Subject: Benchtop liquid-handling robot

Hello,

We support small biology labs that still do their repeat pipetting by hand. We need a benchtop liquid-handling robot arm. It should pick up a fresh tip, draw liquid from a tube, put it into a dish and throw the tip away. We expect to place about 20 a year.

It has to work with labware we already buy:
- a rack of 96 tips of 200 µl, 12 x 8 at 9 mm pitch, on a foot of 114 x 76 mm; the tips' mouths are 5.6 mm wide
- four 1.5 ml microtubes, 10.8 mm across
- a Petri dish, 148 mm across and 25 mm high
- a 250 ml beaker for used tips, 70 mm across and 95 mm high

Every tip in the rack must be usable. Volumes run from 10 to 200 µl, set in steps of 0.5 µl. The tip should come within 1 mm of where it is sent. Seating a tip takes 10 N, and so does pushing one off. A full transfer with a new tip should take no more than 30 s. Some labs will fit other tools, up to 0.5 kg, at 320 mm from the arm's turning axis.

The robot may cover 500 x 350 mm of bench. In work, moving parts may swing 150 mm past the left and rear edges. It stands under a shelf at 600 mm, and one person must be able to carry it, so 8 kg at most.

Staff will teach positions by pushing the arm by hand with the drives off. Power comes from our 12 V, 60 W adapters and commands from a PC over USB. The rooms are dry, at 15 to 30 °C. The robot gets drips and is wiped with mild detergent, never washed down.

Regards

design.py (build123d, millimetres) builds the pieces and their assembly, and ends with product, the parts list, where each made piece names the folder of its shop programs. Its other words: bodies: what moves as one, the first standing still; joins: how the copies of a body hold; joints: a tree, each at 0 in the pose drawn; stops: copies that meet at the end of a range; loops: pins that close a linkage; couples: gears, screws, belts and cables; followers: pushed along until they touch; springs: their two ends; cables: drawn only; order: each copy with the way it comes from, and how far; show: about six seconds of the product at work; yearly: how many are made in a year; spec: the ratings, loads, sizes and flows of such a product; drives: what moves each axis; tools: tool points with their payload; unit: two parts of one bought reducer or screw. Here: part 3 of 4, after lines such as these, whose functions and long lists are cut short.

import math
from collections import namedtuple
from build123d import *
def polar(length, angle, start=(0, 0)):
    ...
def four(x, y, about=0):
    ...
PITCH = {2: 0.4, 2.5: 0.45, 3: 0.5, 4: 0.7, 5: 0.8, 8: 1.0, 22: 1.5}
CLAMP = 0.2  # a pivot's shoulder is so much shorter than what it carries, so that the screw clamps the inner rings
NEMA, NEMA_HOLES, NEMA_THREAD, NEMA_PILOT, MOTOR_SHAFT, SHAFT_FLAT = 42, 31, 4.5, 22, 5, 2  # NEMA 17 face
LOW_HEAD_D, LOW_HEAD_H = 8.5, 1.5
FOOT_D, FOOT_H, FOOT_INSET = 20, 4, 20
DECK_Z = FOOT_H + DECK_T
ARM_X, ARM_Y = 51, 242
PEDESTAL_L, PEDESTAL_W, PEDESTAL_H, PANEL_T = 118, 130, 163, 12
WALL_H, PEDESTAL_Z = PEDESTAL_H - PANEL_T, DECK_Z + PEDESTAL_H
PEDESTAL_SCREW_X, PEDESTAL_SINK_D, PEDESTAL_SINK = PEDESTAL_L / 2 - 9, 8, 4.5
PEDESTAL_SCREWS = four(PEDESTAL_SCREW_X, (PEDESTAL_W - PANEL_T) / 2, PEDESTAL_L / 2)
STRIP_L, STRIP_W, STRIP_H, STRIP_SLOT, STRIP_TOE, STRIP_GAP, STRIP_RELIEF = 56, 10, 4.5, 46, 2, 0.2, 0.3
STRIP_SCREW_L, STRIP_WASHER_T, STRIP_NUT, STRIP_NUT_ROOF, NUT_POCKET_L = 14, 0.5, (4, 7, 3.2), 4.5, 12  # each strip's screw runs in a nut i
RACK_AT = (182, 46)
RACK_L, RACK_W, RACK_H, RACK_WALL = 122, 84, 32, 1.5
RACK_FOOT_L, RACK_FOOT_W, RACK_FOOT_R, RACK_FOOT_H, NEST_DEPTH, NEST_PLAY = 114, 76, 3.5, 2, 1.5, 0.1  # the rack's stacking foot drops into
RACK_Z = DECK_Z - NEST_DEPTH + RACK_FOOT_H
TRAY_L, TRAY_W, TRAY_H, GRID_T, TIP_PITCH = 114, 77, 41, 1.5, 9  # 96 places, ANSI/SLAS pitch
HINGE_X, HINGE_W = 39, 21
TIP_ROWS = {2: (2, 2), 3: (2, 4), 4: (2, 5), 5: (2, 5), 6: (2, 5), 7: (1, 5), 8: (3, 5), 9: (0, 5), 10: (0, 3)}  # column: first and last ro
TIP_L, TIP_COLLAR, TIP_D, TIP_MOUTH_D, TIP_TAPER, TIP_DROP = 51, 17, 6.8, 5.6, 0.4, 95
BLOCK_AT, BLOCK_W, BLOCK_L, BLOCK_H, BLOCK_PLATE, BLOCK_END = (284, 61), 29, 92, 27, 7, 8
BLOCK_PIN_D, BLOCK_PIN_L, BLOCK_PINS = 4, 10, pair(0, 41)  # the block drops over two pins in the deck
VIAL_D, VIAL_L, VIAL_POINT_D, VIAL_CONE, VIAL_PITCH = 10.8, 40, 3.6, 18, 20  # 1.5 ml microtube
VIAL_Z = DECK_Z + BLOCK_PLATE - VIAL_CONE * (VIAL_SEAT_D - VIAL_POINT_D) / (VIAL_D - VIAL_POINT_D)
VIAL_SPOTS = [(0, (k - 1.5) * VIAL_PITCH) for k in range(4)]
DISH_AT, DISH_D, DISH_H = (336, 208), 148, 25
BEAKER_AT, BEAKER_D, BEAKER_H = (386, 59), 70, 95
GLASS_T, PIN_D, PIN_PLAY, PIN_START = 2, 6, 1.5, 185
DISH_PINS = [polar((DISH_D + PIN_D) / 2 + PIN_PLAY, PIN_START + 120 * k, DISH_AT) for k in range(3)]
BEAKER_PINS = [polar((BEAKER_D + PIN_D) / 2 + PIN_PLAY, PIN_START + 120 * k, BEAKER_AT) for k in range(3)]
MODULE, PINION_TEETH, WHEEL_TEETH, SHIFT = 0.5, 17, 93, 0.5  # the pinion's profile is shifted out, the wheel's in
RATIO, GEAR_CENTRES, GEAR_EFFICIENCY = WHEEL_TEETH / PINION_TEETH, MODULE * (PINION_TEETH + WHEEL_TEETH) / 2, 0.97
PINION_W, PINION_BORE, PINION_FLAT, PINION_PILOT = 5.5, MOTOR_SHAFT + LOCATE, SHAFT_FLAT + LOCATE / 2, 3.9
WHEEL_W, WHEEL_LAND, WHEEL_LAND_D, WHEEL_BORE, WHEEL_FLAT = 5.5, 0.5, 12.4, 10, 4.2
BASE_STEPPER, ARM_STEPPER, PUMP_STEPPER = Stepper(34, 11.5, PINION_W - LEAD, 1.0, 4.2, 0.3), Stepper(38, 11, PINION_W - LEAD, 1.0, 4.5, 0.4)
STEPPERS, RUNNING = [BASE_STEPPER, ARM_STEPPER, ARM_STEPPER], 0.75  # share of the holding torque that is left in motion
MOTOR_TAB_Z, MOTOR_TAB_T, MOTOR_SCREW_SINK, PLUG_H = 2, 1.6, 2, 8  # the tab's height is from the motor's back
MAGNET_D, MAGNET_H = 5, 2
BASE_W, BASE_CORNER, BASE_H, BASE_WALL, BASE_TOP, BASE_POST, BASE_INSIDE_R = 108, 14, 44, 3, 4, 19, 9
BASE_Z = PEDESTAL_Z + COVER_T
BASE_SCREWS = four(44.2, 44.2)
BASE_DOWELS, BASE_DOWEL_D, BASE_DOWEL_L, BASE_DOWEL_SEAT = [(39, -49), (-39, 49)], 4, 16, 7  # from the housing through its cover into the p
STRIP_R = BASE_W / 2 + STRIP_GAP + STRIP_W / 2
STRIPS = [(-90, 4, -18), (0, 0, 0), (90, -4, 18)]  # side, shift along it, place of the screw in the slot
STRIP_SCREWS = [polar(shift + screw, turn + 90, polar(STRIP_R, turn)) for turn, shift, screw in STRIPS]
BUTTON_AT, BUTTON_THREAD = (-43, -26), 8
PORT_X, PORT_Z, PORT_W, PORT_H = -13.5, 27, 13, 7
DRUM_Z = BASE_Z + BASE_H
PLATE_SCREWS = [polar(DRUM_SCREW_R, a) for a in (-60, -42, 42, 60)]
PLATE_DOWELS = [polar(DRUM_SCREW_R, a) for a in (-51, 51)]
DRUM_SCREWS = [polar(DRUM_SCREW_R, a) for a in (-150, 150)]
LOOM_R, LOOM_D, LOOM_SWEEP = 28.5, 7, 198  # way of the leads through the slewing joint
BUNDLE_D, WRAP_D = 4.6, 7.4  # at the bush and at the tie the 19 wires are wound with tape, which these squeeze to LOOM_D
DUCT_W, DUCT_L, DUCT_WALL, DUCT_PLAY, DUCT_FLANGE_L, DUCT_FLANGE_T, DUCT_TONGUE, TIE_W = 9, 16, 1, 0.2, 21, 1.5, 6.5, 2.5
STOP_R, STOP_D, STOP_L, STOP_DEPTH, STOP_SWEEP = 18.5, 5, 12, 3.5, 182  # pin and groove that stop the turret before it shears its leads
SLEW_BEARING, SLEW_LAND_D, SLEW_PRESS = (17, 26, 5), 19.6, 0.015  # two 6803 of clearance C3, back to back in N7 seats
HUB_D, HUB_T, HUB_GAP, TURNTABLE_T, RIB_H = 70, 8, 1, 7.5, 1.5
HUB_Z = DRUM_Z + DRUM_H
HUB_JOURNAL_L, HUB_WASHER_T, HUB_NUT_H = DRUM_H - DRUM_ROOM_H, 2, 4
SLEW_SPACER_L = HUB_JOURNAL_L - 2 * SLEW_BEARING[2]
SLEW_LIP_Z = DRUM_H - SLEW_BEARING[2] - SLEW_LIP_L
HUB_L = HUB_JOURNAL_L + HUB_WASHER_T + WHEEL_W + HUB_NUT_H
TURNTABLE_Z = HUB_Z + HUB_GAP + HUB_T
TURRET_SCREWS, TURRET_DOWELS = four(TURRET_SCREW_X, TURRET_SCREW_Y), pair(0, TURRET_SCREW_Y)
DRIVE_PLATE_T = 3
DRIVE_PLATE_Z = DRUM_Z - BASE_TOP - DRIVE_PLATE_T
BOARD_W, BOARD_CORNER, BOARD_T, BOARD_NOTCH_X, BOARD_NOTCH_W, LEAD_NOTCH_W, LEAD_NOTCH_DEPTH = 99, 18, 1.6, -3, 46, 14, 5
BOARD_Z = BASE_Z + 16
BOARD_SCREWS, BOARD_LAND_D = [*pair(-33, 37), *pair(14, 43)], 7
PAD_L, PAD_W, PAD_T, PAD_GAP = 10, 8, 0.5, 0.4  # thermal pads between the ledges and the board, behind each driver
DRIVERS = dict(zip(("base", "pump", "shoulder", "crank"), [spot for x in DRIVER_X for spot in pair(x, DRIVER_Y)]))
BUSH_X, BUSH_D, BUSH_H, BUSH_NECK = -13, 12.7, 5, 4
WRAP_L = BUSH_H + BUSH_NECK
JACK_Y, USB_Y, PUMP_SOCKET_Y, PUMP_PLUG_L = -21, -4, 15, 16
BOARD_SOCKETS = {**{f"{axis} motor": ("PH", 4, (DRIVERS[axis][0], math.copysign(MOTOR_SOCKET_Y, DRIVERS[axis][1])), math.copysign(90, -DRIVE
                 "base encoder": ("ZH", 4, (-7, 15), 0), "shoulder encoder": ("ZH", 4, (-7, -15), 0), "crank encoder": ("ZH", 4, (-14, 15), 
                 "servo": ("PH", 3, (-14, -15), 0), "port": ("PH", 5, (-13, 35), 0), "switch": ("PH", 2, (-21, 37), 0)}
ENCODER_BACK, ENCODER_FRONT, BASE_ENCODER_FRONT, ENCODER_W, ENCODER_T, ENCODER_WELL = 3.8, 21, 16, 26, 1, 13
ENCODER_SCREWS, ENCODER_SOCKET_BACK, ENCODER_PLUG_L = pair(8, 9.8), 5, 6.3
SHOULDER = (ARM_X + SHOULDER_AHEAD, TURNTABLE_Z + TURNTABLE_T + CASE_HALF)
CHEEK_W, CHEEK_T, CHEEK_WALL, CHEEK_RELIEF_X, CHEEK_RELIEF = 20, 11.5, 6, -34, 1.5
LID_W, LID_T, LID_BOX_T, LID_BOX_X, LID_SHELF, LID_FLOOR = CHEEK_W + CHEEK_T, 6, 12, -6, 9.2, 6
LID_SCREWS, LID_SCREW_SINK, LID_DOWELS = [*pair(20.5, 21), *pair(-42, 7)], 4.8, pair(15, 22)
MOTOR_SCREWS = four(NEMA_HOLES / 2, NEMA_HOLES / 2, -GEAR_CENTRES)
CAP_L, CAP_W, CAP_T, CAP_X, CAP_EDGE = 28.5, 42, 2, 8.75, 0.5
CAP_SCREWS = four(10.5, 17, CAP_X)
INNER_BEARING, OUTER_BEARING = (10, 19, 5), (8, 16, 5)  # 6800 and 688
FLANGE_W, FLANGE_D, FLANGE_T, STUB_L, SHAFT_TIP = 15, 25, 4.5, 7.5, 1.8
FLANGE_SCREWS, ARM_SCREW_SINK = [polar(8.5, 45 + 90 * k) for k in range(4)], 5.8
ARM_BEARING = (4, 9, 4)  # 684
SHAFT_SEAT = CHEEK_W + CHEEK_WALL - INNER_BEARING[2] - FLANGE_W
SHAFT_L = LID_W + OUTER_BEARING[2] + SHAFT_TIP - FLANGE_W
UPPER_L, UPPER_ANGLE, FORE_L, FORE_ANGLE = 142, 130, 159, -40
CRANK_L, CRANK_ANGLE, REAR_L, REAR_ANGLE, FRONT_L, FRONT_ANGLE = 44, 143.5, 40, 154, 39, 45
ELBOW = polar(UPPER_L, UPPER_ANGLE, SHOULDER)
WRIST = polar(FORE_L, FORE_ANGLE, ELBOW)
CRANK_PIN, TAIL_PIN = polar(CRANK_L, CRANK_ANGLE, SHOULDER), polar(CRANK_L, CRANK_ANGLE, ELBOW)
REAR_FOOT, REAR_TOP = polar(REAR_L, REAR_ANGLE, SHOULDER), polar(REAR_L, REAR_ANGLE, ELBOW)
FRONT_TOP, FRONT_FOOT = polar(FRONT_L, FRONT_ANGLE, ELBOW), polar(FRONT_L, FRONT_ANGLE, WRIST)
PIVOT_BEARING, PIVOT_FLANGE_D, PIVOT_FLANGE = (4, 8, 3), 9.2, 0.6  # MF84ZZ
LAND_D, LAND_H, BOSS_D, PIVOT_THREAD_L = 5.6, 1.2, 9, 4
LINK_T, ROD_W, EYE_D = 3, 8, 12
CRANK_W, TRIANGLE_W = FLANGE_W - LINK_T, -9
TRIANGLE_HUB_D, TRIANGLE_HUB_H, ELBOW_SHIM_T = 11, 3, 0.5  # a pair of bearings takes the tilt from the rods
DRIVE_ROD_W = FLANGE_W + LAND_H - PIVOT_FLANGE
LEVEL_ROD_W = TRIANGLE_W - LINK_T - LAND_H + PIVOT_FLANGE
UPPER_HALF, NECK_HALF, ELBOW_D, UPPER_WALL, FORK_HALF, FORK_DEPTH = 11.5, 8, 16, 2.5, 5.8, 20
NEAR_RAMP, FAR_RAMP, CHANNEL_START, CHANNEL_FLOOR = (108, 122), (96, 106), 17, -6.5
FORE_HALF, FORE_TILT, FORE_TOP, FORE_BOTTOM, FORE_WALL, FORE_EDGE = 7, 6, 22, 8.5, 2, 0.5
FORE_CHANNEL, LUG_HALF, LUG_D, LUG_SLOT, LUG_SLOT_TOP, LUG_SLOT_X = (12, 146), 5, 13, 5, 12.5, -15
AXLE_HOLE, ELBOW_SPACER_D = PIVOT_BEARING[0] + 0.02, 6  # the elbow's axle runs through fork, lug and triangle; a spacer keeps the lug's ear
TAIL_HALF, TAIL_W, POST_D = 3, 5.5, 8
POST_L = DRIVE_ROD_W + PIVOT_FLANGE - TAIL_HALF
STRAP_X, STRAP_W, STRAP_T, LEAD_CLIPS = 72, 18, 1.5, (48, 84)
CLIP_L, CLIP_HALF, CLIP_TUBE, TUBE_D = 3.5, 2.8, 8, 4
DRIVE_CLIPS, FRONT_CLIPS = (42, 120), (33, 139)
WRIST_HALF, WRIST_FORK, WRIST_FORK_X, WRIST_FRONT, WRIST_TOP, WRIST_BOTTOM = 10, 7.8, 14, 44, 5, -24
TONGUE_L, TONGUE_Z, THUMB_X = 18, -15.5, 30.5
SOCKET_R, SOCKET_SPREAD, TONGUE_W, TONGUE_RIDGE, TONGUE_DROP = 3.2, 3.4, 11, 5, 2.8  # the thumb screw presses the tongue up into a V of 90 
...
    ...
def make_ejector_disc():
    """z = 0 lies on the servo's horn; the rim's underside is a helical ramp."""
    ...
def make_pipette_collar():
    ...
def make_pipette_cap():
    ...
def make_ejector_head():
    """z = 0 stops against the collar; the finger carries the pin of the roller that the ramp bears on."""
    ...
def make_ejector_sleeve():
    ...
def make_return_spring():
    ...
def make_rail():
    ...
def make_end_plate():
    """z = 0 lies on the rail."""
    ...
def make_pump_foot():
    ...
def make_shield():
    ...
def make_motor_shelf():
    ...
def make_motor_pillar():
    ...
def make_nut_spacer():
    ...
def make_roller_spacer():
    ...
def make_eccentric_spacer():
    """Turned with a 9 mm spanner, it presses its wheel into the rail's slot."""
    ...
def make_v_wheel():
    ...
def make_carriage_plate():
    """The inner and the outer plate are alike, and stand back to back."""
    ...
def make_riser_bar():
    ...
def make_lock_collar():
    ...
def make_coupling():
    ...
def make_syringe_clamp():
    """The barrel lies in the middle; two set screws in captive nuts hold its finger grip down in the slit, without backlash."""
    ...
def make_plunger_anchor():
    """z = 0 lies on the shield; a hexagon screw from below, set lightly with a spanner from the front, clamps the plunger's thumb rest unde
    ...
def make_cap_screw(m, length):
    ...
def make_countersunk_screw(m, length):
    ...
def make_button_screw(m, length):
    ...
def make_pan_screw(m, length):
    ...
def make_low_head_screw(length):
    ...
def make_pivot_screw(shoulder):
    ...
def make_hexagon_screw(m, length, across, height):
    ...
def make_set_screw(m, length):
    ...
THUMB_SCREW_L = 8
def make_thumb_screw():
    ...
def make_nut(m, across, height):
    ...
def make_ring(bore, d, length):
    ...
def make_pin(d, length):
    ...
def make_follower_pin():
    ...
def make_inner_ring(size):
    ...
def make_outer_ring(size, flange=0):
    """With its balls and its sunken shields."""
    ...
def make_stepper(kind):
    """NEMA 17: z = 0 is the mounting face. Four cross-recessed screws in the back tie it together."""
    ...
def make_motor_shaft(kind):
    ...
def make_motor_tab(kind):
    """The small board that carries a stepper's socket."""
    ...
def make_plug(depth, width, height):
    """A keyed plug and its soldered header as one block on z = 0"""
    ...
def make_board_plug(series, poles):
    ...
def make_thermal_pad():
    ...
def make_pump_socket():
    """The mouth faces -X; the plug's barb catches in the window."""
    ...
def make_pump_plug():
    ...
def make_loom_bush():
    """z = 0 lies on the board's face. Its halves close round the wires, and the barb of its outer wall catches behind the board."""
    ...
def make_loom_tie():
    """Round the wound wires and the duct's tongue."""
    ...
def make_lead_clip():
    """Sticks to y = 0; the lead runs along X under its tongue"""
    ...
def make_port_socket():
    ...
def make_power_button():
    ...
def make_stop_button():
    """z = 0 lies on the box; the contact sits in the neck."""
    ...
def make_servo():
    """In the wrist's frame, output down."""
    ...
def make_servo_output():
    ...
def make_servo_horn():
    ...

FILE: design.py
def make_pipette_shaft():
    """In the wrist's heights; the cone takes universal 200 microlitre tips."""
    cone = lambda down, sunk=0: (NOZZLE_D / 2 - 0.25 * down / NOZZLE_L - sunk, NOZZLE_Z - down)
    grooves = [corner for down in NOZZLE_GROOVES for corner in (cone(down - 0.3), cone(down, 0.2), cone(down + 0.3))]
    with BuildPart() as shaft:
        add(turned([(0.4, STEM_TOP + 7), (0.65, STEM_TOP + 7), (0.8, STEM_TOP), (STEM_D / 2, STEM_TOP), (STEM_D / 2, SEAT_Z), (SEAT_D / 2, SEAT_Z), (SEAT_D / 2, SEAT_Z - 1.5),
                    (NOZZLE_D / 2, SEAT_Z - 7.5), cone(0), *grooves, cone(NOZZLE_L - 1.3), (NOZZLE_END_D / 2, NOZZLE_Z - NOZZLE_L), (0.4, NOZZLE_Z - NOZZLE_L)]))
        with Locations(*[(s * (EAR_R - 1.5), 0, SEAT_Z) for s in (-1, 1)]):
            Box(3, EAR_W, 1.5, align=(Align.CENTER, Align.CENTER, Align.MAX))
    return shaft.part


def make_tip():
    return turned([(NOZZLE_D / 2 - 0.05, -0.8), (TIP_MOUTH_D / 2, 0), (TIP_D / 2, 0), (TIP_D / 2 - TIP_TAPER, -TIP_COLLAR), (2.55, -TIP_COLLAR), (0.55, -TIP_L), (0.25, -TIP_L), (1.8, -TIP_COLLAR)])


def make_strap():
    """One turn round the beam, and its end lapped over both sides and the top."""
    h, w, nap = FORE_TOP - FORE_BOTTOM, 2 * FORE_HALF, 0.1
    with BuildPart() as strap:
        with BuildSketch(Plane.YZ):
            with Locations((FORE_BOTTOM + h / 2, 0)):
                for out, mode in ((2 * STRAP_T + nap, Mode.ADD), (STRAP_T + nap, Mode.SUBTRACT)):
                    RectangleRounded(h + 2 * out, w + 2 * out, out + 1, mode=mode)
            with Locations((FORE_BOTTOM + 1, 0)):
                Rectangle(h, 2 * w, align=(Align.MAX, Align.CENTER), mode=Mode.SUBTRACT)
            with Locations((FORE_BOTTOM + 2, -FORE_HALF - STRAP_T)):
                Rectangle(2, STRAP_T)
            with Locations((FORE_BOTTOM + h / 2, 0)):
                RectangleRounded(h + 2 * STRAP_T, w + 2 * STRAP_T, STRAP_T + 1)
                Rectangle(h, w, mode=Mode.SUBTRACT)
        extrude(amount=STRAP_W)
    return strap.part


def make_cable_tie():
    post = (SCREW_X + NEMA_HOLES / 2, -NEMA_HOLES / 2)
    with BuildPart() as tie:
        with BuildSketch():
            add(lever(post, 9, (TIE_X, 0), TUBE_D + 2.4))
            add(lever(post, 7, (TIE_X, 0), TUBE_D + 0.4), mode=Mode.SUBTRACT)
            with Locations((TIE_X + 4.2, 0)):
                Rectangle(3.5, 4)
        extrude(amount=TIE_W)
    return tie.part


def make_lead_screw():
    r, outline = SCREW_D / 2, []
    for z in range(RAIL_TOP + END_T - 4 - SCREW_Z, COUPLING_Z - SCREW_Z, SCREW_PITCH):
        outline += [(r, z), (r - 1, z + 0.3), (r - 1, z + 1), (r, z + 1.3)]
    return turned([(0, 0), (r - 0.5, 0), (r, 0.5), *outline, (r, SCREW_L - 0.5), (r - 0.5, SCREW_L), (0, SCREW_L)])


def make_nut_block():
    with BuildPart() as nut:
        with BuildSketch():
            RectangleRounded(NUT_W, NUT_H, 3)
            with Locations((-NUT_W / 2, 9)):
                SlotOverall(50, 3.5, mode=Mode.SUBTRACT)
        extrude(amount=NUT_T / 2, both=True)
        holes([(0, -NUT_H / 2, 0)], LEFT, (SCREW_D + 0.1, NUT_H))
        holes([(s * NUT_SCREW_Y, 0, NUT_T / 2) for s in (-1, 1)], DOWN, (5, NUT_T))
    return nut.part


def make_syringe_barrel():
    with BuildPart() as barrel:
        with BuildSketch():
            SlotOverall(GRIP_L, GRIP_W, rotation=90)
        extrude(amount=GRIP_T)
        add(turned([(0, 0), (BARREL_D / 2, 0), (BARREL_D / 2, BARREL_L), (2.2, BARREL_L + 0.5), (1.95, BARREL_L + 9), (0, BARREL_L + 9)]))  # 6% Luer taper
        holes([(0, 0, 0)], UP, (BARREL_BORE, BARREL_END), (1.6, BARREL_L + 9))
        for step, depth in ((1, 0.12), (5, 0.35)):
            with Locations(*[(BARREL_D / 2, 0, BARREL_END - k * TICK_PITCH) for k in range(0, TICKS + 1, step)]):
                Box(2 * depth, BARREL_D, 0.25, mode=Mode.SUBTRACT)
    return barrel.part


def make_syringe_plunger():
    seal = BARREL_BORE / 2 - 0.02
    return turned([(0, 0), (THUMB_D / 2, 0), (THUMB_D / 2, THUMB_T), (2.1, THUMB_T), (2.1, PLUNGER_L - 6), (seal, PLUNGER_L - 6), (seal, PLUNGER_L), (0, PLUNGER_L)])


def make_needle():
    """z = 0 lies 3 above the barrel's shoulder."""
    return turned([(2.11, 0), (3.6, 0), (3.6, 1), (3, 1), (2.6, 12), (1.4, 18.5), (0.6, 18.5), (0.6, NEEDLE_L), (0.4, NEEDLE_L), (0.4, 8), (1.87, 8)])


def make_rack_box():
    with BuildPart() as box:
        with BuildSketch():
            RectangleRounded(RACK_L, RACK_W, 5)
        extrude(amount=RACK_H)
        fillet(rim(box.part, 0), 3)
        with BuildSketch():
            RectangleRounded(RACK_FOOT_L, RACK_FOOT_W, RACK_FOOT_R)
            offset(amount=-RACK_WALL, mode=Mode.SUBTRACT)
        extrude(amount=-RACK_FOOT_H)
        chamfer(rim(box.part, -RACK_FOOT_H), 0.5)
        with BuildSketch(level(RACK_H - 3.5)):
            RectangleRounded(RACK_L + 3, RACK_W + 3, 6.5)
        extrude(amount=1.8)
        with Locations(*[(s * HINGE_X + t * HINGE_W / 2, -RACK_W / 2, RACK_H) for s in (-1, 1) for t in (-1, 1)]):
            Box(1.6, 7, 8, align=(Align.CENTER, Align.CENTER, Align.MAX))
        with BuildSketch(level(RACK_WALL)):
            RectangleRounded(RACK_L - 2 * RACK_WALL, RACK_W - 2 * RACK_WALL, 3.5)
        extrude(amount=RACK_H, mode=Mode.SUBTRACT)
        with Locations(*[(s * HINGE_X, -RACK_W / 2, RACK_H - 3.5) for s in (-1, 1)]):
            Box(HINGE_W - 1.6, 6, 3, align=(Align.CENTER, Align.CENTER, Align.MAX), mode=Mode.SUBTRACT)
    return box.part


def make_rack_tray():
    with BuildPart() as tray:
        for inset, mode in ((0, Mode.ADD), (2.4, Mode.SUBTRACT)):
            for z, flare in ((RACK_WALL, 4.5), (RACK_H - 4, 4.5), (TRAY_H, 0)):
                with BuildSketch(level(z)):
                    RectangleRounded(TRAY_L + flare - inset, TRAY_W + 0.8 * flare - inset, 4 - inset / 2)
            loft(ruled=True, mode=mode)
        with Locations((0, 0, RACK_H - 1)):
            Box(26, RACK_W, 6, align=ON_BASE, mode=Mode.SUBTRACT)
    return tray.part


def make_rack_grid():
    with BuildPart() as grid:
        with BuildSketch():
            RectangleRounded(TRAY_L, TRAY_W, 4)
            with GridLocations(TIP_PITCH, TIP_PITCH, 12, 8):
                Circle(2.65, mode=Mode.SUBTRACT)
        extrude(amount=GRID_T)
    return grid.part


def make_microtube():
    r = VIAL_D / 2
    with BuildPart() as vial:
        add(turned([(0, 0), (VIAL_POINT_D / 2, 0), (r, VIAL_CONE), (r, VIAL_L - 2.5), (r + 1, VIAL_L - 2.5), (r + 1, VIAL_L), (r - 0.9, VIAL_L), (r - 0.9, VIAL_CONE), (1.1, 1), (0, 1)]))
        with Locations((r + 2.5, 0, VIAL_L - 1)):
            Box(5, 4, 1.2)
    return vial.part


def make_petri_dish():
    with BuildPart() as dish:
        Cylinder(DISH_D / 2, DISH_H, align=ON_BASE)
        fillet(rim(dish.part, 0), 3)
        holes([(0, 0, DISH_H)], DOWN, (DISH_D - 2 * GLASS_T, DISH_H - GLASS_T))
        fillet(dish.edges().group_by(Axis.Z)[-1], 0.8)
    return dish.part


def make_beaker():
    r, flare = BEAKER_D / 2, 4
    with BuildPart() as beaker:
        for wall, mode in ((0, Mode.ADD), (GLASS_T, Mode.SUBTRACT)):
            with BuildPart(mode=mode):
                with BuildSketch(Plane.XZ) as section:
                    Polygon((0, wall), (r - wall, wall), (r - wall, BEAKER_H - 6), (r + flare - wall, BEAKER_H), (0, BEAKER_H), align=None)
                    fillet(corners(section, (r, 0), (r, BEAKER_H - 6)), 6 - wall)
                revolve(axis=Axis.Z)
                with Locations((r - 6, 0, BEAKER_H)):  # spout
                    Cone(4 - wall, 13 - wall, 12, align=(Align.CENTER, Align.CENTER, Align.MAX))
    return beaker.part


# ---------------------------------------------------------------- places

FLIP = Rot(180, 0, 0)
ARM, PUMP = Pos(ARM_X, ARM_Y, 0), Pos(0, PUMP_Y, 0)
HEAD = Pos(WRIST[0], ARM_Y, WRIST[1])
PIPETTE = HEAD * Pos(PIPETTE_X, 0, 0)
BOARD, DUCT = ARM * Pos(0, 0, BOARD_Z) * FLIP, ARM * Pos(-LOOM_R, 0, TURNTABLE_Z)
FOLLOWER_AT = HEAD * Pos(FOLLOWER_X, 0, COLLAR_Z - FOLLOWER[1] / 2) * Rot(0, 90, 0)


def side(point, w=0, angle=0, sign=1):
    """A frame in the arm's plane with Z toward the viewer; sign -1 turns it over."""
    return Pos(point[0], ARM_Y - w, point[1]) * Rot(90, 0, 0) * Rot(0, 0, angle) * Rot(90 - 90 * sign, 0, 0)

def front(x, y=0, z=0, sign=1):
    """A frame on the pump with Y up and Z toward the labware; sign -1 turns it round."""
    return PUMP * Plane((x, y, z), x_dir=(0, sign, 0), z_dir=(sign, 0, 0)).location


CASES = [side(SHOULDER, sign=1), side(SHOULDER, sign=-1)]  # near: crank drive; far: shoulder drive
SHAFTS = [side(SHOULDER, 0, CRANK_ANGLE), side(SHOULDER, 0, UPPER_ANGLE, -1)]
MOTORS = [ARM * Pos(GEAR_CENTRES, 0, DRIVE_PLATE_Z) * Rot(0, 0, 180), *[c * Pos(-GEAR_CENTRES, 0, LID_W + LID_T) * FLIP for c in CASES]]
WHEEL_TURNS = [0, CRANK_ANGLE - 180, UPPER_ANGLE - 180]  # from the line of centres
PINION_TURNS = [180 / PINION_TEETH + s * RATIO * turn for s, turn in zip((1, 1, -1), WHEEL_TURNS)]
ENCODERS = [ARM * Pos(0, 0, DRIVE_PLATE_Z - ENCODER_T) * Rot(0, 0, 180), *[c * Pos(0, 0, LID_W + LID_SHELF + ENCODER_T) * FLIP for c in CASES]]
UPPER_ARM, FOREARM = side(SHOULDER, 0, UPPER_ANGLE), side(ELBOW, 0, FORE_ANGLE - FORE_TILT)
DRIVE_ROD, REAR_ROD, FRONT_ROD = side(CRANK_PIN, DRIVE_ROD_W, UPPER_ANGLE), side(REAR_FOOT, LEVEL_ROD_W, UPPER_ANGLE, -1), side(FRONT_TOP, LEVEL_ROD_W, FORE_ANGLE, -1)
PUMP_MOTOR = PUMP * Pos(SCREW_X, 0, PUMP_MOTOR_Z) * FLIP
END_PLATES = [PUMP * Pos(0, 0, RAIL_Z) * FLIP, PUMP * Pos(0, 0, RAIL_TOP)]
SCREW_BEARINGS = [p * Pos(SCREW_X, 0, END_SEAT) * FLIP for p in END_PLATES]
LOCKS = [p * Pos(0, 0, OUTER_BEARING[2] + SHIM_T) for p in SCREW_BEARINGS]
ROLLER_FRAMES = [front(SCREW_X, y, CARRIAGE_Z + z) for y, z in ROLLERS]
ROLLER_RINGS = [f * Pos(0, 0, z) for f in ROLLER_FRAMES for z in (-ROLLER_W / 2, SHIM_T / 2)]
# Each pivot bearing: its place, the w of the face that its flange lies on, the side of its screw, the bodies of its outer and inner ring
PIVOTS = [(WRIST, WRIST_HALF, 1, "wrist", "forearm"), (WRIST, -WRIST_HALF, -1, "wrist", "forearm"), (CRANK_PIN, DRIVE_ROD_W + LINK_T, 1, "drive rod", "crank"),
          (REAR_FOOT, LEVEL_ROD_W, 1, "rear rod", "turret"), (REAR_TOP, LEVEL_ROD_W - LINK_T, -1, "rear rod", "triangle"), (FRONT_TOP, LEVEL_ROD_W - LINK_T, -1, "front rod", "triangle"),
          (FRONT_FOOT, LEVEL_ROD_W - LINK_T, -1, "front rod", "wrist"), (TAIL_PIN, DRIVE_ROD_W + LINK_T, 1, "drive rod", "forearm"),
          (ELBOW, NECK_HALF, 1, "upper arm", "forearm"), (ELBOW, -NECK_HALF, -1, "upper arm", "forearm"), (ELBOW, TRIANGLE_W - LINK_T - TRIANGLE_HUB_H, -1, "triangle", "forearm")]
PIVOT_HEADS = [side(point, w + s * PIVOT_FLANGE, 0, s) for point, w, s, *_ in PIVOTS]
PIVOT_RINGS = [p * Pos(0, 0, -PIVOT_BEARING[2]) for p in PIVOT_HEADS]
*ROD_HEADS, TAIL_HEAD, ELBOW_HEAD, FORK_FACE, ELBOW_NUT = PIVOT_HEADS
PIVOT_SHOULDER_L, TAIL_SHOULDER_L = PIVOT_BEARING[2] - CLAMP, POST_L + PIVOT_BEARING[2] - CLAMP
ELBOW_SHOULDER_L = NECK_HALF - TRIANGLE_W + LINK_T + TRIANGLE_HUB_H + 2 * PIVOT_FLANGE - CLAMP
TRIANGLE_RINGS = FORK_FACE * Pos(0, 0, ELBOW_SHIM_T)
CLIPS = [*[DRIVE_ROD * Plane((s - CLIP_L / 2, 0, LINK_T / 2), x_dir=LEFT, z_dir=AHEAD).location for s in DRIVE_CLIPS],
         *[FRONT_ROD * Plane((s + CLIP_L / 2, 0, LINK_T / 2), x_dir=RIGHT, z_dir=BACK).location for s in FRONT_CLIPS]]
TIP_SPOTS = [(RACK_AT[0] + (column - 5.5) * TIP_PITCH, RACK_AT[1] + (row - 3.5) * TIP_PITCH) for column, (first, last) in TIP_ROWS.items() for row in range(first, last + 1)]
ENCODER_SOCKETS = [front - ENCODER_SOCKET_BACK for front in (BASE_ENCODER_FRONT, ENCODER_FRONT, ENCODER_FRONT)]
PLUGS = {name: (BOARD * Pos(*spot, BOARD_T) * Rot(0, 0, turn), series, poles) for name, (series, poles, spot, turn) in BOARD_SOCKETS.items()}


def plug_on_board(name):
    frame, series, poles = PLUGS[name]
    return frame * make_board_plug(series, poles)


if __name__ == "__main__":
    foot = turned([(0, 0), (FOOT_D / 2, 0), (0.42 * FOOT_D, -FOOT_H), (0, -FOOT_H)])
    pedestal_side, pedestal_end, strip, tip, microtube = make_pedestal_side(), make_pedestal_end(), make_hold_down_strip(), make_tip(), make_microtube()
    pinion, gear_wheel, output_shaft, gear_lid, encoder_cover, encoder_board = make_pinion(), make_gear_wheel(), make_output_shaft(), make_gear_lid(), make_encoder_cover(), make_encoder_board()
    arm_motor, arm_motor_shaft, motor_tab, arm_rod, tube_clip = make_stepper(ARM_STEPPER), make_motor_shaft(ARM_STEPPER), make_motor_tab(ARM_STEPPER), make_arm_rod(), make_tube_clip()
    end_plate, carriage_plate, riser_bar, v_wheel, lock_collar = make_end_plate(), make_carriage_plate(), make_riser_bar(), make_v_wheel(), make_lock_collar()
    pillar, roller_spacer, eccentric_spacer, nut_spacer = make_motor_pillar(), make_roller_spacer(), make_eccentric_spacer(), make_nut_spacer()
    inner = {size: make_inner_ring(size) for size in (SLEW_BEARING, INNER_BEARING, OUTER_BEARING, ARM_BEARING, PIVOT_BEARING, ROLLER_BEARING, FOLLOWER)}
    outer = {size: make_outer_ring(size, PIVOT_FLANGE * (size == PIVOT_BEARING)) for size in inner}
    cap = {size: make_cap_screw(*size) for size in ((2.5, 25), (3, 10), (3, 12), (3, 20), (4, STRIP_SCREW_L), (4, 16), (5, 12))}
    sunk = {size: make_countersunk_screw(*size) for size in ((2, 6), (3, 6), (3, 8))}
    pan = {size: make_pan_screw(*size) for size in ((2, 4), (2, 5), (2.2, 6.5), (3, 8))}
    low = {length: make_low_head_screw(length) for length in (10, 20, 25, 30, 55)}
    pivot_screw, set_screw, roller_nut, washer = make_pivot_screw(PIVOT_SHOULDER_L), make_set_screw(4, 4), make_nut(5, 8, 2.5), make_ring(5.3, 10, 1)
    motor_plug, encoder_plug, thermal_pad, loom_wrap = make_board_plug("PH", 6), make_plug(ENCODER_PLUG_L, 6, 2.9), make_thermal_pad(), make_ring(BUNDLE_D, WRAP_D, WRAP_L)

    assembly = Compound(children=[
        Pos(0, 0, FOOT_H) * make_deck(),  # Deck-1
        *[Pos(x, y, FOOT_H) * foot for x, y in FEET],  # Foot
        *[Pos(x, y, FOOT_H) * make_pin(PIN_D, 20) for x, y in DISH_PINS],  # Dish pin
        *[Pos(x, y, FOOT_H) * make_pin(PIN_D, 32) for x, y in BEAKER_PINS],  # Beaker pin
        *[Pos(x, y, FOOT_H) * make_pin(BLOCK_PIN_D, BLOCK_PIN_L) for x, y in DECK_BLOCK_PINS],  # Block pin
        *[Pos(PEDESTAL_L / 2, ARM_Y + y, DECK_Z + WALL_H / 2) * Rot(90, 0, 0) * pedestal_side for y in (PANEL_T - PEDESTAL_W / 2, PEDESTAL_W / 2)],  # Pedestal side
        *[Pos(x, ARM_Y, DECK_Z + WALL_H / 2) * Plane.YZ.location * pedestal_end for x in (0, PEDESTAL_L - PANEL_T)],  # Pedestal end
        Pos(0, ARM_Y, DECK_Z + WALL_H) * make_pedestal_top(),  # Pedestal top-1
        *[Pos(x, ARM_Y + y, PEDESTAL_Z - PEDESTAL_SINK) * cap[4, 16] for x, y in PEDESTAL_SCREWS],  # Pedestal screw
        *[Pos(x, ARM_Y + y, FOOT_H) * FLIP * make_ring(4.3, 9, 0.8) for x, y in PEDESTAL_SCREWS],  # Deck washer
        *[Pos(x, ARM_Y + y, FOOT_H - 0.8) * FLIP * make_button_screw(4, 20) for x, y in PEDESTAL_SCREWS],  # Deck screw
        *[ARM * Rot(0, 0, turn) * Pos(STRIP_R, shift, PEDESTAL_Z) * strip for turn, shift, _ in STRIPS],  # Hold-down strip
        *[ARM * Pos(x, y, PEDESTAL_Z + STRIP_H) * make_ring(4.3, 9, STRIP_WASHER_T) for x, y in STRIP_SCREWS],  # Strip washer
        *[ARM * Pos(x, y, PEDESTAL_Z + STRIP_H + STRIP_WASHER_T) * cap[4, STRIP_SCREW_L] for x, y in STRIP_SCREWS],  # Strip screw
        *[ARM * Pos(x, y, PEDESTAL_Z - STRIP_NUT_ROOF) * Rot(0, 0, turn + 90) * FLIP * make_nut(*STRIP_NUT) for (x, y), (turn, *_) in zip(STRIP_SCREWS, STRIPS)],  # Strip nut
        Pos(*HALT_AT, DECK_Z) * make_stop_box(),  # Stop box-1
        Pos(*HALT_AT, DECK_Z + HALT_H) * make_stop_button(),  # Stop button-1
        Pos(*HALT_AT, DECK_Z + HALT_H - HALT_TOP - HALT_NUT_H) * make_ring(HALT_THREAD, HALT_NUT_D, HALT_NUT_H),  # Stop nut-1
        *[Pos(HALT_AT[0] + x, HALT_AT[1] + y, DECK_Z) * FLIP * turned([(2, 0), (2.5, 0), (2.5, -6), (2, -6)]) for x, y in HALT_SCREWS],  # Stop insert
        *[Pos(HALT_AT[0] + x, HALT_AT[1] + y, FOOT_H) * FLIP * make_ring(4.3, 9, 0.8) for x, y in HALT_SCREWS],  # Stop washer
        *[Pos(HALT_AT[0] + x, HALT_AT[1] + y, FOOT_H - 0.8) * FLIP * make_button_screw(4, 16) for x, y in HALT_SCREWS],  # Stop screw

        ARM * Pos(0, 0, PEDESTAL_Z) * make_bottom_cover(),  # Bottom cover-1
        *[ARM * Pos(x, y, PEDESTAL_Z) * FLIP * sunk[3, 8] for x, y in BASE_SCREWS],  # Bottom screw
        BOARD * make_main_board(),  # Main board-1
        *[BOARD * Pos(x, y, BOARD_T) * pan[3, 8] for x, y in BOARD_SCREWS],  # Board screw
        *[BOARD * Pos(x, y, -PAD_GAP) * thermal_pad for x, y in DRIVERS.values()],  # Thermal pad
        *[plug_on_board(name) for name in PLUGS if "motor" in name],  # Board connector
        *[plug_on_board(name) for name in PLUGS if "encoder" in name],  # Sensor connector
        plug_on_board("servo"),  # Servo connector-1
        plug_on_board("port"),  # Port connector-1
        plug_on_board("switch"),  # Switch connector-1
        BOARD * Pos(-BOARD_W / 2, PUMP_SOCKET_Y, BOARD_T) * make_pump_socket(),  # Pump socket-1
        BOARD * Pos(-BOARD_W / 2, PUMP_SOCKET_Y, BOARD_T) * make_pump_plug(),  # Pump plug-1
        BOARD * Pos(BUSH_X, 0, BOARD_T) * make_loom_bush(),  # Cable bush-1
        BOARD * Pos(BUSH_X, 0, BOARD_T - BUSH_NECK) * loom_wrap,  # Loom wrap-1
        ARM * Pos(0, 0, BASE_Z) * make_base_housing(),  # Base housing-1
        *[ARM * Pos(x, y, BASE_Z + BASE_DOWEL_SEAT - BASE_DOWEL_L) * make_pin(BASE_DOWEL_D, BASE_DOWEL_L) for x, y in BASE_DOWELS],  # Base dowel
        ARM * Pos(*BUTTON_AT, DRUM_Z) * make_power_button(),  # Power button-1
        ARM * Pos(PORT_X, 1 - BASE_W / 2, BASE_Z + PORT_Z) * Rot(90, 0, 0) * make_port_socket(),  # Port socket-1
        ARM * Pos(0, 0, DRUM_Z) * make_drum(),  # Drum-1
        ARM * Pos(0, 0, DRIVE_PLATE_Z) * make_drive_plate(),  # Drive plate-1
        *[ARM * Pos(x, y, DRIVE_PLATE_Z) * make_pin(3, 12) for x, y in PLATE_DOWELS],  # Plate dowel
        *[ARM * Pos(x, y, DRIVE_PLATE_Z) * FLIP * cap[3, 12] for x, y in PLATE_SCREWS],  # Drum screw
        *[ARM * Pos(x, y, DRUM_Z - BASE_TOP) * FLIP * cap[3, 12] for x, y in DRUM_SCREWS],  # Drum screw
        *[ARM * Pos(0, 0, z) * outer[SLEW_BEARING] for z in (DRUM_Z + SLEW_LIP_Z - SLEW_BEARING[2], HUB_Z - SLEW_BEARING[2])],  # Slewing bearing outer
        *[ARM * Pos(0, 0, z) * inner[SLEW_BEARING] for z in (HUB_Z - HUB_JOURNAL_L, HUB_Z - SLEW_BEARING[2])],  # Slewing bearing inner
        ARM * Pos(0, 0, HUB_Z - SLEW_BEARING[2] - SLEW_SPACER_L) * make_slewing_spacer(),  # Slewing spacer-1
        ARM * Pos(0, 0, HUB_Z) * make_slewing_hub(),  # Slewing hub-1
        ARM * Pos(STOP_R, 0, TURNTABLE_Z - STOP_L) * make_pin(STOP_D, STOP_L),  # Stop pin-1
        ARM * Pos(0, 0, HUB_Z - HUB_JOURNAL_L - HUB_WASHER_T) * make_ring(10.5, 20, HUB_WASHER_T),  # Hub washer-1
        ARM * Pos(0, 0, HUB_Z - HUB_L + HUB_NUT_H) * gear_wheel,  # Gear wheel-1
        ARM * Pos(0, 0, HUB_Z - HUB_L) * make_nut(8, 13, HUB_NUT_H),  # Hub nut-1
        ARM * Pos(0, 0, HUB_Z - HUB_L) * make_pin(MAGNET_D, MAGNET_H),  # Magnet-1
        ARM * Pos(0, 0, TURNTABLE_Z) * make_turntable(),  # Turntable-1
        DUCT * make_loom_duct(),  # Loom duct-1
        DUCT * Pos(0, 0, DUCT_TOE) * make_loom_tie(),  # Loom tie-1
        DUCT * Pos(0, 0, DUCT_END) * loom_wrap,  # Loom wrap-2
        *[ARM * Pos(x, y, HUB_Z + HUB_GAP + 3) * FLIP * cap[3, 20] for x, y in TURRET_SCREWS],  # Turret screw
        *[ARM * Pos(x, y, TURNTABLE_Z - 4) * make_pin(3, 16) for x, y in TURRET_DOWELS],  # Turret dowel

        MOTORS[0] * make_stepper(BASE_STEPPER),  # Base motor-1
        MOTORS[0] * Rot(0, 0, PINION_TURNS[0]) * make_motor_shaft(BASE_STEPPER),  # Base motor shaft-1
        MOTORS[0] * make_motor_tab(BASE_STEPPER),  # Base motor tab-1
        *[m * arm_motor for m in MOTORS[1:]],  # Arm motor
        *[m * Rot(0, 0, turn) * arm_motor_shaft for m, turn in zip(MOTORS[1:], PINION_TURNS[1:])],  # Arm motor shaft
        *[m * motor_tab for m in MOTORS[1:]],  # Motor tab
        *[m * Pos(NEMA / 2 + 3, 0, MOTOR_TAB_Z + MOTOR_TAB_T - kind.length) * motor_plug for m, kind in zip(MOTORS, STEPPERS)],  # Motor connector
        *[m * Pos(0, 0, kind.shaft - PINION_W) * Rot(0, 0, turn) * pinion for m, kind, turn in zip(MOTORS, STEPPERS, PINION_TURNS)],  # Pinion
        *[ARM * Pos(-x, y, DRIVE_PLATE_Z + DRIVE_PLATE_T) * sunk[3, 6] for x, y in MOTOR_SCREWS],  # Base motor screw
        *[c * Pos(x, y, LID_W + MOTOR_SCREW_SINK) * FLIP * make_button_screw(3, 8) for c in CASES for x, y in MOTOR_SCREWS],  # Motor screw
        ENCODERS[0] * make_base_encoder_board(),  # Base encoder board-1
        *[e * encoder_board for e in ENCODERS[1:]],  # Encoder board
        *[e * Pos(x, y, 0) * FLIP * pan[2, 4] for e in ENCODERS for x, y in ENCODER_SCREWS],  # Encoder screw
        *[e * Pos(x + ENCODER_PLUG_L / 2, 0, ENCODER_T) * encoder_plug for e, x in zip(ENCODERS, ENCODER_SOCKETS)],  # Encoder connector
        CASES[0] * Pos(0, 0, CHEEK_W) * make_near_cheek(),  # Near cheek-1
        CASES[1] * Pos(0, 0, CHEEK_W) * make_far_cheek(),  # Far cheek-1
        *[c * Pos(0, 0, LID_W) * gear_lid for c in CASES],  # Gear lid
        *[c * Pos(x, y, CHEEK_W + LID_SCREW_SINK) * FLIP * cap[3, 12] for c in CASES for x, y in LID_SCREWS],  # Lid screw
        *[c * Pos(x, y, LID_W - 6) * make_pin(3, 10) for c in CASES for x, y in LID_DOWELS],  # Lid dowel
        *[c * Pos(0, 0, LID_W + LID_BOX_T) * encoder_cover for c in CASES],  # Encoder cover
        *[c * Pos(x, y, LID_W + LID_BOX_T + CAP_T) * sunk[2, 6] for c in CASES for x, y in CAP_SCREWS],  # Cover screw
        *[c * Pos(0, 0, FLANGE_W + SHAFT_SEAT) * outer[INNER_BEARING] for c in CASES],  # Cheek bearing outer
        *[c * Pos(0, 0, FLANGE_W + SHAFT_SEAT) * inner[INNER_BEARING] for c in CASES],  # Cheek bearing inner
        *[c * Pos(0, 0, LID_W) * outer[OUTER_BEARING] for c in CASES],  # Lid bearing outer
        *[c * Pos(0, 0, LID_W) * inner[OUTER_BEARING] for c in CASES],  # Lid bearing inner
        *[s * Pos(0, 0, FLANGE_W) * output_shaft for s in SHAFTS],  # Output shaft
        *[s * Pos(0, 0, LID_W - WHEEL_W) * gear_wheel for s in SHAFTS],  # Gear wheel
        *[s * Pos(0, 0, FLANGE_W + SHAFT_L - MAGNET_H) * make_pin(MAGNET_D, MAGNET_H) for s in SHAFTS],  # Magnet
        *[SHAFTS[0] * Pos(x, y, CRANK_W) * FLIP * make_countersunk_screw(2.5, 6) for x, y in FLANGE_SCREWS],  # Crank screw
        *[SHAFTS[1] * Pos(x, y, ARM_SCREW_SINK - UPPER_HALF) * FLIP * cap[2.5, 25] for x, y in FLANGE_SCREWS],  # Arm screw

        UPPER_ARM * make_upper_arm(),  # Upper arm-1
        *[UPPER_ARM * Pos(x, CHANNEL_FLOOR, 0) * make_lead_clip() for x in LEAD_CLIPS],  # Lead clip
        side(SHOULDER, UPPER_HALF - ARM_BEARING[2]) * outer[ARM_BEARING],  # Arm bearing outer-1
        side(SHOULDER, UPPER_HALF - ARM_BEARING[2]) * inner[ARM_BEARING],  # Arm bearing inner-1
        side(SHOULDER, CRANK_W, CRANK_ANGLE) * make_crank(),  # Crank-1
        FOREARM * make_forearm(),  # Forearm-1
        FOREARM * Pos(STRAP_X, 0, 0) * make_strap(),  # Strap-1
        side(TAIL_PIN, TAIL_HALF) * make_tail_post(),  # Tail post-1
        side(ELBOW, TRIANGLE_W - LINK_T) * make_elbow_triangle(),  # Elbow triangle-1
        *[place * arm_rod for place in (DRIVE_ROD, REAR_ROD)],  # Arm rod
        FRONT_ROD * make_front_rod(),  # Front rod-1
        *[place * tube_clip for place in CLIPS],  # Tube clip
        *[place * outer[PIVOT_BEARING] for place in PIVOT_RINGS],  # Pivot bearing outer
        *[place * inner[PIVOT_BEARING] for place in PIVOT_RINGS],  # Pivot bearing inner
        *[place * pivot_screw for place in ROD_HEADS],  # Pivot screw
        TAIL_HEAD * make_pivot_screw(TAIL_SHOULDER_L),  # Tail screw-1
        ELBOW_HEAD * make_pivot_screw(ELBOW_SHOULDER_L),  # Elbow screw-1
        side(ELBOW, -LUG_SLOT / 2) * make_ring(4.1, ELBOW_SPACER_D, LUG_SLOT),  # Elbow spacer-1
        ELBOW_NUT * make_nut(3, 5.5, 2.4),  # Elbow nut-1
        TRIANGLE_RINGS * make_outer_ring(PIVOT_BEARING),  # Triangle bearing outer-1
        TRIANGLE_RINGS * inner[PIVOT_BEARING],  # Triangle bearing inner-1
        *[TRIANGLE_RINGS * Pos(0, 0, z) * make_ring(PIVOT_BEARING[0], LAND_D, ELBOW_SHIM_T) for z in (-ELBOW_SHIM_T, PIVOT_BEARING[2])],  # Elbow shim

        side(WRIST) * make_wrist_bracket(),  # Wrist bracket-1
        HEAD * Pos(WRIST_PLUG_X, -1, WRIST_TOP) * make_plug(7, 12, 4),  # Wrist connector-1
        HEAD * Pos(THUMB_X, 0, TONGUE_Z - TONGUE_DROP - THUMB_SCREW_L) * FLIP * make_thumb_screw(),  # Thumb screw-1
        HEAD * make_servo_holder(),  # Servo holder-1
        HEAD * make_servo(),  # Servo-1
        *[HEAD * Pos(x, y, HOLDER_TOP + SERVO_EAR_T) * pan[2.2, 6.5] for x, y in SERVO_SCREWS],  # Servo screw
        HEAD * Pos(SERVO_X, 0, HORN_Z + HORN_FLOOR) * make_servo_output(),  # Servo output-1
        HEAD * Pos(SERVO_X, 0, HORN_Z) * make_servo_horn(),  # Servo horn-1
        HEAD * Pos(SERVO_X, 0, HORN_Z) * FLIP * pan[2, 5],  # Horn screw-1
        HEAD * Pos(SERVO_X, 0, HORN_Z) * make_ejector_disc(),  # Ejector disc-1
        *[HEAD * Pos(SERVO_X + s * HORN_SCREW_R, 0, HORN_Z - CAM_WEB) * FLIP * pan[2, 5] for s in (-1, 1)],  # Disc screw
        HEAD * Pos(WRIST_FRONT + HOLDER_L, 0, COLLAR_SCREW_Z) * make_collar_adapter(),  # Collar adapter-1
        HEAD * Pos(WRIST_FRONT + HOLDER_L - 3.5, 0, COLLAR_SCREW_Z) * Rot(0, -90, 0) * make_button_screw(3, 16),  # Collar screw-1
        PIPETTE * Pos(0, 0, COLLAR_Z) * make_pipette_collar(),  # Pipette collar-1
        PIPETTE * Pos(STEM_D / 2 + 6, 0, COLLAR_SCREW_Z) * Rot(0, 90, 0) * make_set_screw(5, 6),  # Shaft screw-1
        PIPETTE * Pos(0, 0, COLLAR_Z + COLLAR_L) * make_pipette_cap(),  # Pipette cap-1
        PIPETTE * make_pipette_shaft(),  # Pipette shaft-1
        PIPETTE * Pos(0, 0, SEAT_Z) * make_return_spring(),  # Return spring-1
        PIPETTE * Pos(0, 0, COLLAR_Z) * make_ejector_head(),  # Ejector head-1
        FOLLOWER_AT * make_follower_pin(),  # Follower pin-1
        FOLLOWER_AT * outer[FOLLOWER],  # Follower bearing outer-1
        FOLLOWER_AT * inner[FOLLOWER],  # Follower bearing inner-1
        PIPETTE * Pos(0, 0, COLLAR_Z - HEAD_T) * make_ejector_sleeve(),  # Ejector sleeve-1
        PIPETTE * Pos(0, 0, NOZZLE_Z) * tip,  # Tip-1

        PUMP * Pos(0, 0, DECK_Z) * make_pump_foot(),  # Pump foot-1
        *[PUMP * Pos(x, y, FOOT_H) * FLIP * washer for x, y in PILLARS],  # Pump washer
        *[PUMP * Pos(x, y, FOOT_H - 1) * FLIP * make_button_screw(5, 35) for x, y in PILLARS],  # Pump screw
        PUMP * Pos(0, 0, RAIL_Z) * make_rail(),  # Rail-1
        *[place * end_plate for place in END_PLATES],  # End plate

        *[place * Pos(*END_STOP_AT, -END_STOP_H) * make_pin(END_STOP_D, END_STOP_L) for place in END_PLATES],  # End stop
        *[place * Pos(x, y, END_T - END_SINK) * low[20] for place in END_PLATES for x, y in RAIL_SCREWS],  # Rail screw
        *[place * outer[OUTER_BEARING] for place in SCREW_BEARINGS],  # Screw bearing outer
        *[place * inner[OUTER_BEARING] for place in SCREW_BEARINGS],  # Screw bearing inner
        *[place * Pos(0, 0, OUTER_BEARING[2]) * make_ring(SCREW_D, 11, SHIM_T) for place in SCREW_BEARINGS],  # Screw shim
        *[place * lock_collar for place in LOCKS],  # Lock collar
        *[place * Pos(SCREW_D / 2 + 3, 0, LOCK_L / 2) * Rot(0, 90, 0) * make_set_screw(3, 3) for place in LOCKS],  # Lock screw
        PUMP * Pos(SCREW_X, 0, SCREW_Z) * make_lead_screw(),  # Lead screw-1
        PUMP * Pos(SCREW_X, 0, COUPLING_Z) * make_coupling(),  # Coupling-1
        *[PUMP * Pos(SCREW_X, s * (r + 4), COUPLING_Z + COUPLING_SCREWS[k]) * Rot(-90 * s, 0, 0) * set_screw for k, s, r in ((0, -1, SCREW_D / 2), (0, 1, SCREW_D / 2), (1, -1, SHAFT_FLAT), (1, 1, MOTOR_SHAFT / 2))],  # Set screw
        *[PUMP * Pos(x, y, SHELF_Z - PILLAR_L) * pillar for x, y in PILLARS],  # Motor pillar
        PUMP * Pos(0, 0, SHELF_Z) * make_motor_shelf(),  # Motor shelf-1
        *[PUMP * Pos(x, y, SHELF_Z + SHELF_T) * washer for x, y in PILLARS],  # Pillar washer
        *[PUMP * Pos(x, y, SHELF_Z + SHELF_T + 1) * low[55] for x, y in PILLARS],  # Pillar screw
        *[PUMP * Pos(x, y, SHELF_Z + SHELF_T) * make_ring(3.2, 7, MOTOR_LIFT) for x, y in PUMP_MOTOR_SCREWS],  # Motor spacer
        *[PUMP * Pos(x, y, SHELF_Z) * FLIP * cap[3, 10] for x, y in PUMP_MOTOR_SCREWS],  # Pump motor screw
        PUMP_MOTOR * make_stepper(PUMP_STEPPER),  # Pump motor-1
        PUMP_MOTOR * make_motor_shaft(PUMP_STEPPER),  # Pump motor shaft-1
        PUMP_MOTOR * Pos(-NEMA / 2, 0, 4.5 - PUMP_MOTOR_L) * Rot(0, -90, 0) * make_plug(4.5, 13.9, 7),  # Pump motor socket-1
        PUMP * Pos(0, 0, PUMP_MOTOR_Z - 2.7) * make_cable_tie(),  # Cable tie-1
        front(END_L, 0, RAIL_Z - END_T) * make_shield(),  # Shield-1
        *[front(END_L + SHIELD_T, s * SHIELD_SCREW_Y, RAIL_TOP + END_T / 2) * low[10] for s in (-1, 1)],  # Shield screw
        front(END_L + SHIELD_T, 0, RAIL_Z - END_T) * make_plunger_anchor(),  # Plunger anchor-1
        *[front(END_L + SHIELD_T + ANCHOR_L - ANCHOR_SINK, s * SHIELD_SCREW_Y, RAIL_Z - END_T / 2) * low[30] for s in (-1, 1)],  # Anchor screw
        PUMP * Pos(SYRINGE_X, 0, RAIL_Z - END_T) * FLIP * turned([(2, 0), (2.5, 0), (2.5, -6), (2, -6)]),  # Anchor insert-1
        PUMP * Pos(SYRINGE_X, 0, PLUNGER_Z - 16) * FLIP * make_hexagon_screw(4, 16, 7, 2.8),  # Plunger screw-1
        PUMP * Pos(SYRINGE_X, 0, PLUNGER_Z) * make_syringe_plunger(),  # Syringe plunger-1

        front(CARRIAGE_X + CARRIAGE_T, 0, CARRIAGE_Z, -1) * carriage_plate,  # Carriage plate-1
        front(FACE_X - CARRIAGE_T, 0, CARRIAGE_Z) * carriage_plate,  # Carriage plate-2
        *[front(CARRIAGE_X + CARRIAGE_T, 0, CARRIAGE_Z) * Rot(0, 0, turn) * riser_bar for turn in (0, 180)],  # Riser bar
        *[front(FACE_X - LOW_HEAD_H, -s * CORNER, CARRIAGE_Z + s * CORNER) * low[20] for s in (-1, 1)],  # Carriage screw
        *[front(CARRIAGE_X + LOW_HEAD_H, s * CORNER, CARRIAGE_Z + s * CORNER, -1) * low[20] for s in (-1, 1)],  # Carriage screw
        *[place * v_wheel for place in ROLLER_FRAMES],  # V-wheel
        *[place * outer[ROLLER_BEARING] for place in ROLLER_RINGS],  # Wheel bearing outer
        *[place * inner[ROLLER_BEARING] for place in ROLLER_RINGS],  # Wheel bearing inner
        *[place * Pos(0, 0, -SHIM_T / 2) * make_ring(5, 7, SHIM_T) for place in ROLLER_FRAMES],  # Wheel shim
        *[front(CARRIAGE_X + LOW_HEAD_H, y, CARRIAGE_Z + z, -1) * roller_spacer for y, z in ROLLERS[:2]],  # Roller spacer
        *[front(CARRIAGE_X + LOW_HEAD_H, y, CARRIAGE_Z + z - ECCENTRIC, -1) * eccentric_spacer for y, z in ROLLERS[2:]],  # Eccentric spacer
        *[front(CARRIAGE_X + CARRIAGE_T, y, CARRIAGE_Z + z) * low[25] for y, z in ROLLERS],  # Wheel screw
        *[place * Pos(0, 0, -ROLLER_W / 2 - 2.5) * roller_nut for place in ROLLER_FRAMES],  # Wheel nut
        front(SCREW_X, 0, CARRIAGE_Z) * make_nut_block(),  # Nut block-1
        *[front(SCREW_X + NUT_T / 2, s * NUT_SCREW_Y, CARRIAGE_Z) * nut_spacer for s in (-1, 1)],  # Nut spacer
        *[front(CARRIAGE_X + CARRIAGE_T, s * NUT_SCREW_Y, CARRIAGE_Z) * low[20] for s in (-1, 1)],  # Nut screw
        front(FACE_X, 0, CLAMP_Z) * make_syringe_clamp(),  # Syringe clamp-1
        *[PUMP * Pos(SYRINGE_X, y, GRIP_NUT_Z) * make_nut(3, 5.5, GRIP_NUT_H) for y in (-GRIP_SCREW_Y, GRIP_SCREW_Y)],  # Grip nut
        *[PUMP * Pos(SYRINGE_X, y, BARREL_Z + GRIP_T + GRIP_SCREW_L) * make_set_screw(3, GRIP_SCREW_L) for y in (-GRIP_SCREW_Y, GRIP_SCREW_Y)],  # Grip screw
        *[front(FACE_X + CLAMP_SEAT, s * CLAMP_SCREW, CLAMP_Z) * cap[5, 12] for s in (-1, 1)],  # Clamp screw
        PUMP * Pos(SYRINGE_X, 0, BARREL_Z) * make_syringe_barrel(),  # Syringe barrel-1
        PUMP * Pos(SYRINGE_X, 0, BARREL_Z + BARREL_L + 3) * make_needle(),  # Needle-1

        Pos(*RACK_AT, RACK_Z) * make_rack_box(),  # Rack box-1
        Pos(*RACK_AT, RACK_Z) * make_rack_tray(),  # Rack tray-1
        Pos(*RACK_AT, RACK_Z + TRAY_H) * make_rack_grid(),  # Rack grid-1
        *[Pos(x, y, RACK_Z + TRAY_H + GRID_T + TIP_COLLAR) * tip for x, y in TIP_SPOTS],  # Tip
        Pos(*BLOCK_AT, DECK_Z) * make_tube_block(),  # Tube block-1
        *[Pos(BLOCK_AT[0] + x, BLOCK_AT[1] + y, VIAL_Z) * microtube for x, y in VIAL_SPOTS[:2]],  # Microtube
        Pos(*DISH_AT, DECK_Z) * make_petri_dish(),  # Petri dish-1
        Pos(*BEAKER_AT, DECK_Z) * make_beaker(),  # Beaker-1
        Pos(BEAKER_AT[0] - TIP_L / 2 + 1, BEAKER_AT[1] + 3, DECK_Z + GLASS_T + TIP_D / 2) * Rot(0, math.degrees(math.atan(TIP_TAPER / TIP_COLLAR)) - 90, 0) * tip,  # Used tip-1
    ])


# ---------------------------------------------------------------- the product


def copies(name, *numbers):
    return [f"{name}-{k}" for k in numbers]


def run(name, first, last):
    return copies(name, *range(first, last + 1))


def rings(name, *numbers):
    return copies(name + " outer", *numbers) + copies(name + " inner", *numbers)


def made(name, material, finish, **more):
    return {name: {"folder": name.lower().replace(" ", "_").replace("-", "_"), "material": material, "finish": finish, **more}}


def bought(name, what, finish=None, **more):
    return {name: {"bought": what, **({"finish": finish} if finish else {}), **more}}


def bearing(name, what, **more):
    return {**bought(name + " outer", what, "steel", **more), **bought(name + " inner", what, "steel", **more)}


def thread(male, m, start, end):
    return {"male": male, "d": m, "pitch": PITCH[m], "from": list(start), "to": list(end)}


def low_head(name, length):
    return bought(name, f"low-head socket screw M5x{length}", BLACK_STEEL, material="bolt steel 23MnB4", threads=[thread(True, 5, (0, 0, 0), (0, 0, -length))])


def shoulder_screw(name, length):
    return bought(name, f"shoulder screw 4 x {length:g}, M3x{PIVOT_THREAD_L}, cross recess", BLACK_STEEL, material="bolt steel 23MnB4", threads=[thread(True, 3, (0, 0, -length), (0, 0, -length - PIVOT_THREAD_L))])


def place(frame, x=0, y=0, z=0):
    return [round(v, 3) for v in (frame * Pos(x, y, z)).position]


def hinge(name, on, moves, point, axis, **more):
    return {"name": name, "type": "hinge", "on": on, "moves": moves, "at": point, "axis": axis, **more}


def put(names, way=None, travel=30, **more):
    return {"put": [names] if isinstance(names, str) else names, **({"from": way, "travel": travel} if way else {}), **more}


def group(name, steps, way, travel):
    return [{"group": name, "steps": steps}, put("@" + name, way, travel)]


def beside(points, u, v, across=Vector(1, 1, 1)):
    """Places and headings of a line that lies at (u, v) in a bundle's section; at each point it heads midway between the directions of the legs before and after."""
    legs, line = [(b - a).normalized() for a, b in zip(points, points[1:])], []
    for point, before, after in zip(points, legs[:1] + legs, legs + legs[-1:]):
        heading = (before + after).normalized()
        across = (across - heading * across.dot(heading)).normalized()
        line.append((point + across * u + heading.cross(across) * v, heading))
    return line


def stop(body, point, heading):
    return [body, *[[round(c, 3) for c in vector] for vector in (point, heading)]]


def wires(count, d, finish, *stations):
    """Wires that run side by side. stations: (body, frame, points in that frame)."""
    bodies, points = zip(*[(body, Vector(place(frame, *p))) for body, frame, *spots in stations for p in spots])
    spread = (count > 1) * d / 2 / math.sin(math.pi / max(count, 2))
    return [{"d": d, "finish": finish, "through": [stop(body, *spot) for body, spot in zip(bodies, beside(points, *polar(spread, 360 * k / count)))]}
            for k in range(count)]


ALU, BLACK, BLACK_STEEL, SLATE, PRINTED = "aluminium 6061-T6", "#232325 anodised aluminium", "blackened steel", "#4b4c50 plastic", "#1f1f21 plastic"
GEAR_STEEL = "case-hardening steel 16MnCr5"
STOP_BUTTON = "latching stop button, red 40 mm head, one positively opening contact for 5 A at 24 V DC, M22x1.5 with ring nut"
BASE_MOTOR_NAME, ARM_MOTOR_NAME, PUMP_MOTOR_NAME = (
    f"stepper motor NEMA 17, {m.length} long, 1.8 deg, {m.amps:.1f} A, {m.ohms} ohm, {RUNNING * m.holding:.3g} N m running, {m.holding:.2f} N m holding, D-shaft ordered {m.shaft} long"
    for m in (BASE_STEPPER, ARM_STEPPER, PUMP_STEPPER))
SERVO, LEAD_SCREW, SYRINGE, RACK = "metal-gear micro servo 5 V, 0.3 N m stalled, 180 deg, output on two ball races", "lead screw Tr8x8 (P2) with anti-backlash nut block", "syringe 1 ml, Luer slip", "tip rack 96 x 200 ul"
MOTOR_THREADS = [thread(False, 3, (x, y, 0), (x, y, -NEMA_THREAD)) for x, y in four(NEMA_HOLES / 2, NEMA_HOLES / 2)]

PIECES = {
    # Deck, pedestal, pump foot and tube block are plain cast acrylic, dyed grey
    **made("Deck", "acrylic", "#626366 plastic"),
    **made("Pedestal side", "acrylic", "#333336 plastic"), **made("Pedestal end", "acrylic", "#333336 plastic"), **made("Pedestal top", "acrylic", "#333336 plastic"),
    **made("Pump foot", "acrylic", "#333336 plastic"), **made("Tube block", "acrylic", SLATE),
    **made("Stop box", "PLA", "#e2b325 plastic"),
    **{k: v for name in ("Hold-down strip", "Bottom cover", "Base housing", "Drum", "Slewing hub", "Turntable", "Near cheek", "Far cheek", "Gear lid", "Encoder cover", "Upper arm", "Forearm",
                         "Tail post", "Crank", "Elbow triangle", "Arm rod", "Front rod", "Wrist bracket", "End plate", "Carriage plate", "Riser bar") for k, v in made(name, ALU, BLACK).items()},
    **{k: v for name in ("Drive plate", "Pipette collar", "Shield", "Motor shelf", "Motor pillar", "Coupling", "Nut spacer", "Roller spacer") for k, v in made(name, ALU, "aluminium").items()},
    **{k: v for name in ("Servo holder", "Collar adapter", "Ejector disc", "Pipette cap", "Ejector head", "Ejector sleeve", "Syringe clamp", "Plunger anchor")
       for k, v in made(name, "PLA", PRINTED).items()},
    **made("Rail", "aluminium 6063-T6", "aluminium"), **made("V-wheel", "PC", "clear"), **made("Eccentric spacer", "stainless steel 303", "stainless steel"),
    **made("Lock collar", "free-cutting steel 11SMnPb30", BLACK_STEEL), **made("Slewing spacer", "free-cutting steel 11SMnPb30", "steel"), **made("Output shaft", "stainless steel 303", "stainless steel"),
